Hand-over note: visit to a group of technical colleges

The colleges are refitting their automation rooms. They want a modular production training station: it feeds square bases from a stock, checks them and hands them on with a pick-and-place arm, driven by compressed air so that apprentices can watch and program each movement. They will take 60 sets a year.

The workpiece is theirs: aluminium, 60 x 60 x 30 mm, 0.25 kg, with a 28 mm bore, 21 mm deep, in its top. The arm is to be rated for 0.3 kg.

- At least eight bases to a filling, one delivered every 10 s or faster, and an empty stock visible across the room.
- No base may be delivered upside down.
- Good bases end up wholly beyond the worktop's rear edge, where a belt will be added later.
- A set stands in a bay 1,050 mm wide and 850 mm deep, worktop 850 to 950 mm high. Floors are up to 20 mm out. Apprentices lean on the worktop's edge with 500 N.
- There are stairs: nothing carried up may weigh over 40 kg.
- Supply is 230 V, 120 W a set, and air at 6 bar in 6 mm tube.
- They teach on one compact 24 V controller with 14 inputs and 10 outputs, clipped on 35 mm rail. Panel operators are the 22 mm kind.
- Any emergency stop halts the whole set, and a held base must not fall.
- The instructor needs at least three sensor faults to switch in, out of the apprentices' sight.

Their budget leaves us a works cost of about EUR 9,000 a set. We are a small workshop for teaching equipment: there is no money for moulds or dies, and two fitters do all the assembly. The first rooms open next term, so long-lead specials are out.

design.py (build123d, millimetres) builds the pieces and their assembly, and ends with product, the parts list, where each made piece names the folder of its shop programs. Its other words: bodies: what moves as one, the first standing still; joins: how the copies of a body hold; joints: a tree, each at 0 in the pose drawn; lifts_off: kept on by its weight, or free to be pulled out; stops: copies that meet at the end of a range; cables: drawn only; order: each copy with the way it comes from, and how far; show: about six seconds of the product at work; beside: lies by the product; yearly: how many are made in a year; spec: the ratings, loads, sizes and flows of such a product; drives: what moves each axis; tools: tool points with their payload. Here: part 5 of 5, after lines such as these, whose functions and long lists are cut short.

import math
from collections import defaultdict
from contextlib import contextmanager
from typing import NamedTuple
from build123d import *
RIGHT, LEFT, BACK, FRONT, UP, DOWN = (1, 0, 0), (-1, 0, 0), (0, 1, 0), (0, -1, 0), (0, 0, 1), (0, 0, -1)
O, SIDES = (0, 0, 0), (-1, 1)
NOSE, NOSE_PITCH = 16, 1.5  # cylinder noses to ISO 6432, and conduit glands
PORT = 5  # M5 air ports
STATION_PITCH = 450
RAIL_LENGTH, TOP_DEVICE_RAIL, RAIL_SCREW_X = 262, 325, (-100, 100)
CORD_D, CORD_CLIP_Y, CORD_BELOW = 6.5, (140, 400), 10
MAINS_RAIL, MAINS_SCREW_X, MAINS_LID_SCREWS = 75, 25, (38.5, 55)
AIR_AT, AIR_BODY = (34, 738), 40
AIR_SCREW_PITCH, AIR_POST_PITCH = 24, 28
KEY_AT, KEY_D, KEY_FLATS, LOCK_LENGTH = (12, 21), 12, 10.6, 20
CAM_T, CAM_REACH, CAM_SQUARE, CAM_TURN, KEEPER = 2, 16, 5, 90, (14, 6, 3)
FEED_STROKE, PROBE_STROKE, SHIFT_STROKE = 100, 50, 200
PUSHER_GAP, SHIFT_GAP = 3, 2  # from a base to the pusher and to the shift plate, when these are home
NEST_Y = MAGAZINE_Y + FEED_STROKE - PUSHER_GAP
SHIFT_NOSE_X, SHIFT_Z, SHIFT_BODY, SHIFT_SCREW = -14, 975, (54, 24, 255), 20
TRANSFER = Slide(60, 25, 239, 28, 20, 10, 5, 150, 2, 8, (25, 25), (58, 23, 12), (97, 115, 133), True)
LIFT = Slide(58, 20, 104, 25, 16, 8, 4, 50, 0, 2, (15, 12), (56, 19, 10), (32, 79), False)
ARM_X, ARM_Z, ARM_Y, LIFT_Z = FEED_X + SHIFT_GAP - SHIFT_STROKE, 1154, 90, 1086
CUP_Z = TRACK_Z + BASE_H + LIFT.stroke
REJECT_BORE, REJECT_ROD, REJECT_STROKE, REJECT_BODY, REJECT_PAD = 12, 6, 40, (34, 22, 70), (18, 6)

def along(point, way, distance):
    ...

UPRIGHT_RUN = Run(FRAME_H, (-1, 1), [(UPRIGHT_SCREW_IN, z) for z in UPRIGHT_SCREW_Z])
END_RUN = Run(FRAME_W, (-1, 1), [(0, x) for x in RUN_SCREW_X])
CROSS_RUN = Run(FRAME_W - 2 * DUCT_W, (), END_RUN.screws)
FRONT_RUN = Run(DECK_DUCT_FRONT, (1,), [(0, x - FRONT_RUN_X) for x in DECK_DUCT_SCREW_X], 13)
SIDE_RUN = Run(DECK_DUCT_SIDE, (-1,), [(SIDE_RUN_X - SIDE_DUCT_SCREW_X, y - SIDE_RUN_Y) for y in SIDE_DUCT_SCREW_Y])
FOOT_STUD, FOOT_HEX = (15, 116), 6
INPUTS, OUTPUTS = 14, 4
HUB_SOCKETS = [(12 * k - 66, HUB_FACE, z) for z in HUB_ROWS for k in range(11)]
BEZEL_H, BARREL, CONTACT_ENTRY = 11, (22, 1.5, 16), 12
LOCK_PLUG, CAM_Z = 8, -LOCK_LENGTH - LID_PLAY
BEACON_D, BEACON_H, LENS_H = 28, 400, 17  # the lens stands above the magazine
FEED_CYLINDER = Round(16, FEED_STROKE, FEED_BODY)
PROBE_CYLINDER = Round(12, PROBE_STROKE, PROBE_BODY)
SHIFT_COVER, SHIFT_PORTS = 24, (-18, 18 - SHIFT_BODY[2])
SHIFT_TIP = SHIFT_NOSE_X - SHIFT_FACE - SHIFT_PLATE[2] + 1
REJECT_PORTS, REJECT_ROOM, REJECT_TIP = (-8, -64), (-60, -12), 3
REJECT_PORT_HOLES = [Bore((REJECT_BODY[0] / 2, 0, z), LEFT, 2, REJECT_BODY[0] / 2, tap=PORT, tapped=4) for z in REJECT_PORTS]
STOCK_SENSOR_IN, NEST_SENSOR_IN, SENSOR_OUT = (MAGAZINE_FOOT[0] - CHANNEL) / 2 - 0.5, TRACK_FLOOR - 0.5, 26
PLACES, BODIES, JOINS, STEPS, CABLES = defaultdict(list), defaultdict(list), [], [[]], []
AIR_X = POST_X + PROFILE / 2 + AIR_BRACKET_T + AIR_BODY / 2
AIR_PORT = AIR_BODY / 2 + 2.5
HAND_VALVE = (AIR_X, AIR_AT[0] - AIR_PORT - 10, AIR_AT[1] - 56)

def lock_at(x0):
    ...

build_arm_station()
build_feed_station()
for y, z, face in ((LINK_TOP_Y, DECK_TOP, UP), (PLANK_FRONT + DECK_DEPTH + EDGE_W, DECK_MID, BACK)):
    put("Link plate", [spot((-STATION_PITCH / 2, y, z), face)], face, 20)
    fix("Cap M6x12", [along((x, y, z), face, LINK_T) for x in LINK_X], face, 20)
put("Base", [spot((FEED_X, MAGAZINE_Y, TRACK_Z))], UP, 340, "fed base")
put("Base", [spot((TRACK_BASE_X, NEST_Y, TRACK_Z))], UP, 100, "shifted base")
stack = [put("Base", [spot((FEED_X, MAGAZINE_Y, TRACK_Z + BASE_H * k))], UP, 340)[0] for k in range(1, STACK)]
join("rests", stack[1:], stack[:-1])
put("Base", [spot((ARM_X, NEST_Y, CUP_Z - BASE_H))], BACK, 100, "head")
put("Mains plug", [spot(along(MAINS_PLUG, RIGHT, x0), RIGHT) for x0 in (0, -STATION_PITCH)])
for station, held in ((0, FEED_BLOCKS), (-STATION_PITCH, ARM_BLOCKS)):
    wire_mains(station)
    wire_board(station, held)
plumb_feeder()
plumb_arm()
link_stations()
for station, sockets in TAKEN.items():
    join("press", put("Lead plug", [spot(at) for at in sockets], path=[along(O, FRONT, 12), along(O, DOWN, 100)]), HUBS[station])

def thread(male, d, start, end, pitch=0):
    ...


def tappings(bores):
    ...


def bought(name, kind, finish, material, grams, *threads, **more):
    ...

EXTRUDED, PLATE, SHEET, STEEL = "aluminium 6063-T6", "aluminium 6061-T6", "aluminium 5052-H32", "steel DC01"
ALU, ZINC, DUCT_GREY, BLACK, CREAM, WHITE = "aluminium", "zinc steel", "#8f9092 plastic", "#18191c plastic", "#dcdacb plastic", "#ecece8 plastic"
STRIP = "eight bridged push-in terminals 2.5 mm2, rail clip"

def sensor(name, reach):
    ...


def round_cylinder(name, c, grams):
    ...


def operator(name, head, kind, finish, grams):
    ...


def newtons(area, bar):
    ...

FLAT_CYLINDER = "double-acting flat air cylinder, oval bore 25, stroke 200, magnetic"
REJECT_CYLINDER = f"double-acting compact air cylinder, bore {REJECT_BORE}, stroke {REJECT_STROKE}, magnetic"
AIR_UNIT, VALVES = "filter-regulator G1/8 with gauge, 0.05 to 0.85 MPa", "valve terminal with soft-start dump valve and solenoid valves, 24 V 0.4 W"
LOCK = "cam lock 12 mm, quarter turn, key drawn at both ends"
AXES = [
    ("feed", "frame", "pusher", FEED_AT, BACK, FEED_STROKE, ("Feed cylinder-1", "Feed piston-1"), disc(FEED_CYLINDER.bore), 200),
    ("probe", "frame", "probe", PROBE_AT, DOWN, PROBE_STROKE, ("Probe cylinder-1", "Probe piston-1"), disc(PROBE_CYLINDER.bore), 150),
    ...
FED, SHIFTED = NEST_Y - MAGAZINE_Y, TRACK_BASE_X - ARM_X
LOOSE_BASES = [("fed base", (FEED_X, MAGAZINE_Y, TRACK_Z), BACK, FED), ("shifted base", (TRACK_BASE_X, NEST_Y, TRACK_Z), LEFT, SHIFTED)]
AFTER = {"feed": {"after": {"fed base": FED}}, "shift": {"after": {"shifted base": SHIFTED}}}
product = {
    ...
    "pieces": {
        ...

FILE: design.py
        **bought("Small T-nut", "roll-in T-nut M4 for slot 5, with spring ball", ZINC, "mild steel S235", 2, thread(False, 4, (0, 0, -0.3), (0, 0, -4.8))),
        **bought("Post plate", "butt joint plate 40 x 40 for slotted profile", "#6c6f73 plastic", "PA6-GF30", 16),
        **bought("End cap", "profile end cap 40 x 40", BLACK, "PA6", 7),
        **bought("Probe cap", "profile end cap 20 x 20", BLACK, "PA6", 1),
        **bought("Deck corner", "radius corner cap for table edge profile", "#101116 plastic", "PA6", 25),
        **bought("Foot base", "levelling foot 80, M10", BLACK, "PA6-GF30", 60),
        **bought("Foot stud", "levelling foot 80, M10", ZINC, "mild steel S235", 70, thread(True, 10, (0, 0, FOOT_STUD[0] + FOOT_HEX), (0, 0, FOOT_STUD[1]))),
        **bought("Grommet", "grommet for a 28 mm hole", "black rubber", "rubber EPDM", 4),
        **bought("Column bush", "grommet for a 14 mm hole", "black rubber", "rubber EPDM", 0.5),
        **bought("Board bush", "oblong grommet 16.5 x 11.5", "black rubber", "rubber EPDM", 0.3),
        **bought("Toothed washer", "toothed lock washer M4", ZINC, "spring steel", 0.2),
        **bought("Cord clip", f"screw-down cord grip for {CORD_D} mm", BLACK, "PA6", 1),
        **bought("Earth lug", "crimp ring terminal M4, 4 mm2", "nickel", "copper", 2),
        **bought("Bond washer", "toothed lock washer M6", ZINC, "spring steel", 0.4),
        **bought("Bond lug", "crimp ring terminal M6, 4 mm2", "nickel", "copper", 2),
        **bought("Mains box", "insulated enclosure 90 x 160 x 60, IP40", "#8b8d90 plastic", "PC V0", 150),
        **bought("Mains lid", "lid with breaker window for enclosure 90 x 160", "#8b8d90 plastic", "PC V0", 45),
        **bought("Gland nut", "lock nut M16x1.5 for a cable gland", "#8b8d90 plastic", "PA6", 1, thread(False, NOSE, O, (0, 0, 5), NOSE_PITCH)),
        **bought("Mains rail", f"top-hat rail 35 x 7.5 EN 60715, cut to {MAINS_RAIL}", ZINC, "galvanised steel DX51D", 25),
        **{name: piece for kind, run in (("Upright", UPRIGHT_RUN), ("End", END_RUN), ("Cross", CROSS_RUN), ("Front", FRONT_RUN), ("Side", SIDE_RUN)) for name, piece in bought(f"{kind} duct", f"slotted wiring duct 30 x 60, cut to {run.length}", DUCT_GREY, "PVC", round(0.24 * run.length)).items()},
        **bought("Device rail", f"top-hat rail 35 x 7.5 EN 60715, cut to {RAIL_LENGTH}", ZINC, "galvanised steel DX51D", 88),
        **bought("Long device rail", f"top-hat rail 35 x 7.5 EN 60715, cut to {TOP_DEVICE_RAIL}", ZINC, "galvanised steel DX51D", 110),
        **bought("Controller", "compact PLC 24 V 12 W, 14 inputs, 10 outputs, rail clip", "#4d5868 plastic", "PC-ABS V0", 415),
        **bought("Supply", "rail power supply 230 V to 24 V 2.5 A 60 W, fused, rail clip", BLACK, "PC V0", 260),
        **bought("Network switch", "industrial Ethernet switch 24 V 3 W, rail clip", "#a9a391 paint", SHEET, 175),
        **bought("Network plug", "RJ45 plug with boot", WHITE, "PC", 4),
        **bought("Terminals", STRIP, "#b9bbbd plastic", "PA6 V0", 56),
        **bought("Earth terminals", "three earth terminals 4 mm2, rail clip", "#9cc23c plastic", "PA6 V0", 30),
        **bought("Bridge", STRIP, "#b8202a plastic", "PA6 V0", 5),
        **bought("Plungers", STRIP, "#e8823c plastic", "PA6 V0", 1),
        **bought("End stop", "end stop, rail clip", "#47484b plastic", "PA6 V0", 10),
        **bought("Distribution block", "single-potential distribution block 24 V, rail clip", "#b5481f plastic", "PA6 V0", 70),
        **bought("Interface", "ribbon interface module, 40 ways, rail clip", "#c9c9ac plastic", "PA6 V0", 170),
        **bought("Ribbon", "ribbon cable, 40 ways, with two IDC plugs", "#6d6e72 plastic", "PVC", 25, flexible=True),
        **bought("Deck hub", f"field wiring hub for ribbon cable, 40 ways, {len(HUB_SOCKETS)} keyed M8 sockets", "#8b8d90 plastic", "PA6 V0", 260),
        **bought("Lead plug", "keyed M8 snap-in plug, moulded on its lead", BLACK, "PA6", 4),
        **bought("Breaker", "two-pole circuit breaker with switch and 30 mA residual current trip, 230 V C6, rail clip", "#2c2d30 plastic", "PA6 V0", 220),
        **bought("Safety relay", "two-channel safety relay 24 V 6 A, rail clip", "#d9b611 plastic", "PA6 V0", 170),
        **{name: piece for n in (2, 3, 4, OUTPUTS + 2, INPUTS) for name, piece in bought(f"Markers {n}", f"{n} wire ferrules with marker sleeves", WHITE, "PVC", n / 2).items()},
        **bought("Mains plug", "earthed mains plug 230 V 16 A", "#77797c plastic", "PVC", 45),
        **operator("Emergency", "mushroom", "latching emergency stop head", "#dc3a42 plastic", 20),
        **operator("Selector", "knob", "two-position selector head", BLACK, 8),
        **operator("Start", "cap", "green push button head", "#1fa585 plastic", 4),
        **operator("Stop", "cap", "red push button head", "#dc3a42 plastic", 4),
        **operator("Reset", "cap", "blue push button head", "#1560c0 plastic", 4),
        **bought("Legend", "legend holder 30 x 40", "#25262a plastic", "PA6", 2),
        **bought("Stop disc", "emergency stop disc 60", "#e3d060 plastic", "PVC", 5),
        **bought("Contact block", "contact block 24 V 3 A with screw terminals and fixing collar", "#202124 plastic", "PA6 V0", 35, thread(False, BARREL[0], O, (0, 0, 14), BARREL[1])),
        **bought("Cam lock", LOCK, "chrome", "zinc", 10, thread(True, KEY_D, O, (0, 0, -LOCK_LENGTH), 1)),
        **bought("Lock plug", LOCK, "chrome", "zinc", 7, thread(False, 3, (0, 0, CAM_Z - CAM_T + 0.2), (0, 0, CAM_Z - CAM_T + 8))),
        **bought("Lock cam", f"straight cam {CAM_REACH} for a cam lock", ZINC, "mild steel S235", 2),
        **bought("Key", LOCK, "nickel", "nickel silver", 5),
        **bought("Key nut", "panel nut M12x1", ZINC, "brass C360", 2, thread(False, KEY_D, O, (0, 0, 3), 1)),
        **bought("Fault plug", "board header with terminal plug, ten ways, 3.5 mm", "#3fb58a plastic", "PA6 V0", 10),
        **bought("Fault switch", "four-way DIP switch, surface mount", "#b8202a plastic", "PA6 V0", 0.5),
        **bought("Beacon", f"signal lamp 24 V 1 W on a stem, {BEACON_H + LENS_H} high", WHITE, "PC", 65, thread(True, 6, O, (0, 0, -7.5))),
        **bought("Beacon lens", f"signal lamp 24 V 1 W on a stem, {BEACON_H + LENS_H} high", "#d81e24 plastic", "PC", 4),
        **bought("Regulator", AIR_UNIT, "#dcdacb paint", "aluminium A380", 170, *(thread(False, 10, (0, side * AIR_PORT, 0), (0, side * (AIR_PORT - 8), 0), 0.907) for side in SIDES), *(thread(False, 4, (-AIR_BODY / 2, side * AIR_SCREW_PITCH / 2, 12), (9 - AIR_BODY / 2, side * AIR_SCREW_PITCH / 2, 12)) for side in SIDES)),
        **bought("Regulator knob", AIR_UNIT, "#a8a8a2 plastic", "acetal (POM)", 15),
        **bought("Bowl", AIR_UNIT, "clear", "PC", 15),
        **bought("Inlet elbow", "elbow fitting G1/8 with 8 mm stem", CREAM, "PBT-GF30", 14, thread(True, 10, O, (0, 0, -7), 0.907)),
        **bought("Fitting", "push-in fitting G1/8, 6 mm tube", "nickel", "brass C360", 8, thread(True, 10, O, (0, 0, -7), 0.907)),
        **bought("Hand valve", "3/2 finger valve, push-in", CREAM, "PBT-GF30", 16),
        **bought("Valve knob", "3/2 finger valve, push-in", "#4a8fe0 plastic", "acetal (POM)", 3),
        **bought("Tee", "push-in tee, 6 mm tube", WHITE, "PBT-GF30", 6),
        **bought("Manifold", VALVES, ALU, PLATE, 190),
        **bought("Valve", VALVES, "#dcdacb paint", "aluminium A380", 35),
        **bought("Dump valve", VALVES, "#dcdacb paint", "aluminium A380", 45),
        **bought("Vacuum valve", VALVES, "#dcdacb paint", "aluminium A380", 30),
        **bought("Blanking plate", VALVES, ALU, PLATE, 6),
        **bought("Coil", VALVES, BLACK, "PBT-GF30 V0", 20),
        **bought("Flow control", "one-way flow control M5, 4 mm tube", "#d9dad6 plastic", "PBT-GF30", 7, thread(True, PORT, O, (0, 0, -3.5))),
        **round_cylinder("Feed", FEED_CYLINDER, (130, 45)),
        **round_cylinder("Probe", PROBE_CYLINDER, (75, 28)),
        **bought("Shift cylinder", FLAT_CYLINDER, ALU, EXTRUDED, 520, *(thread(False, 5, (side * SHIFT_SCREW, 0, 0), (side * SHIFT_SCREW, 0, -12)) for side in SIDES), *(thread(False, PORT, (SHIFT_BODY[0] / 2, 0, z), (SHIFT_BODY[0] / 2 - 4, 0, z)) for z in SHIFT_PORTS)),
        **bought("Shift piston", FLAT_CYLINDER, "chrome", "steel C45", 230, thread(False, 6, (0, 0, SHIFT_TIP), (0, 0, SHIFT_TIP - 14))),
        **bought("Reject cylinder", REJECT_CYLINDER, ALU, EXTRUDED, 115, *tappings(REJECT_PORT_HOLES)),
        **bought("Reject piston", REJECT_CYLINDER, "chrome", "stainless steel 304", 18, thread(False, 3, (0, 0, REJECT_TIP), (0, 0, REJECT_TIP - 8))),
        **bought("Reject pad", "nylon pressure pad 18 with M3 stud", BLACK, "PA6", 2, thread(True, 3, O, (0, 0, -6))),
        **bought("Groove switch", "magnetic cylinder switch 24 V for 4 mm C-slot, with clamp screw and two-core lead", "#303136 plastic", "PA6", 3),
        **sensor("Stock sensor", STOCK_SENSOR_IN),
        **sensor("Nest sensor", NEST_SENSOR_IN),
        **bought("Cup holder", "sprung suction cup holder M6, side inlet", "nickel", "brass C360", 14, thread(True, 6, O, (0, 0, -14))),
        **bought("Cup", "flat suction cup 14", "black rubber", "rubber NBR", 0.5),
        **bought("Conduit gland", "conduit gland M16 for 21 mm conduit", "#33363d plastic", "PA6", 9, thread(True, NOSE, O, (0, 0, -12), NOSE_PITCH)),
        **bought("Ejector", "in-line vacuum ejector, 0.7 mm nozzle", "#d9dad6 plastic", "PBT-GF30", 12),
        **bought("Tube plug", "blanking plug for 4 mm sockets", WHITE, "PA6", 0.2),
        **bought("Base", "training workpiece, aluminium base 60 x 60 x 30", ALU, PLATE, 250, prop=True),
        **bought("Vacuum switch", "plug-in vacuum switch 24 V", "#d8d27a plastic", "PBT-GF30", 5),
    },
    "bodies": {name: BODIES[name] for name in ("frame", "pusher", "probe", "shifter", "carriage", "head", "rejector", "fed base", "shifted base", "lock 1", "lock 2")},
    "joins": JOINS,
    "joints": [
        *({"name": name, "type": "slide", "on": on, "moves": moves, "at": at, "axis": way, "range": [0, stroke], **AFTER.get(name, {})} for name, on, moves, at, way, stroke, *_ in AXES),
        *({"name": name, "type": "slide", "on": "frame", "moves": name, "at": at, "axis": way, "range": [0, travel], "lifts_off": True} for name, at, way, travel in LOOSE_BASES),
        *({"name": f"lock {n}", "type": "hinge", "on": "frame", "moves": f"lock {n}", "at": lock_at(x0), "axis": UP, "range": [0, CAM_TURN]} for n, x0 in ((1, 0), (2, -STATION_PITCH))),
    ],
    "stops": [{"joint": "transfer", "at": at, "between": [f"Tie plate-{k}", f"Stop bolt-{k}"]} for at, k in ((0, 2), (TRANSFER.stroke, 1))],
    # Forces at 0.5 and 0.6 MPa. Transfer and lift have two rods each, of which one is named
    "drives": [{"joint": name, "by": by, "rated": newtons(area, 5), "peak": newtons(area, 6), "speed": speed} for name, *_, by, area, speed in AXES],
    "tools": [{"on": "Cup plate-1", "at": (ARM_X, NEST_Y, CUP_Z), "payload_kg": 0.3}],
    # Each station:
    # 230 V, 0.5 A: its own plug and three-core cord, the breaker with residual current trip in the closed mains box, then a sheathed
    #   three-core lead to the supply. From the box's earth terminals, 4 mm2 bonds go to deck, top rail, plate and front terminals.
    # 24 V, 2.5 A: supply, a bridged strip for each pole, then network switch (0.13 A), safety relay (0.1 A), deck hub, and an orange
    #   block for each pole. The blocks feed the controller (0.5 A), its inputs' common and its output group (0.2 A).
    # 24 V switched, 0.02 A: safety relay, its lead to the hub, the dump valve's coil. The same lead brings the Reset button to the relay.
    # Emergency stop: the stop link joins the two relays, so either button opens both. The dump valves then shut off and exhaust the air of
    #   all six cylinders. The 5/2 valves keep their state, so no stroke starts, and the vacuum valve lies ahead of the dump, so a held
    #   base stays on the cups. After Reset the pressure comes back slowly.
    # 4 outputs: controller, interface, ribbon, hub, one lead each. Feeder: feed, probe, shift, beacon. Arm: reject, transfer, lift, vacuum.
    # 14 inputs: each by its lead to the hub, then ribbon, interface, controller. Six contact blocks and two switches on each of three
    #   cylinders; on the feeder the stock sensor (13 in all), on the arm vacuum switch and nest sensor (14). Four loop through the fault box.
    # The lift may go down over the delivery nest only while the nest sensor finds it empty. A base that the probe finds upside down
    #   is reported by the patch lead, and the reject throws it off the pick nest.
    # Air, 0.6 MPa: the tee's free socket, hand valve, filter-regulator, manifold, dump valve, 5/2 valves, flow controls.
    #   The lift's two tubes, its two switch leads and the vacuum tube rise in the column and cross in the conduit.
    "cables": CABLES,
    "beside": ["Mains plug-1", "Mains plug-2"],
    "order": STEPS[0],
    "show": [
        {"move": {"transfer": TRANSFER.stroke / 2, "reject": REJECT_STROKE, "shift": SHIFT_STROKE - SHIFTED}, "seconds": 0.6},
        {"move": {"transfer": TRANSFER.stroke, "reject": 0}, "seconds": 0.6},
        {"move": {"lift": LIFT.stroke, "shift": SHIFT_STROKE, "shifted base": SHIFTED}, "seconds": 1},
        {"move": {"shift": 0, "feed": PUSHER_GAP}, "seconds": 1.2},
        {"move": {"feed": FEED_STROKE, "fed base": FED}, "seconds": 1.2},
        {"move": {"probe": PROBE_STROKE}, "seconds": 0.8},
        {"move": {"probe": 0}, "seconds": 0.8},
    ],
    "spec": {
        "grams": 70000,
        "volts": 230,
        "watts": 120,
        "flows": [{"of": "air", "bar": 6, "in": along(HAND_VALVE, DOWN, 22), "out": (AIR_X, AIR_AT[0] + AIR_PORT + 6, AIR_AT[1]), "bore": 3}],
    },
}
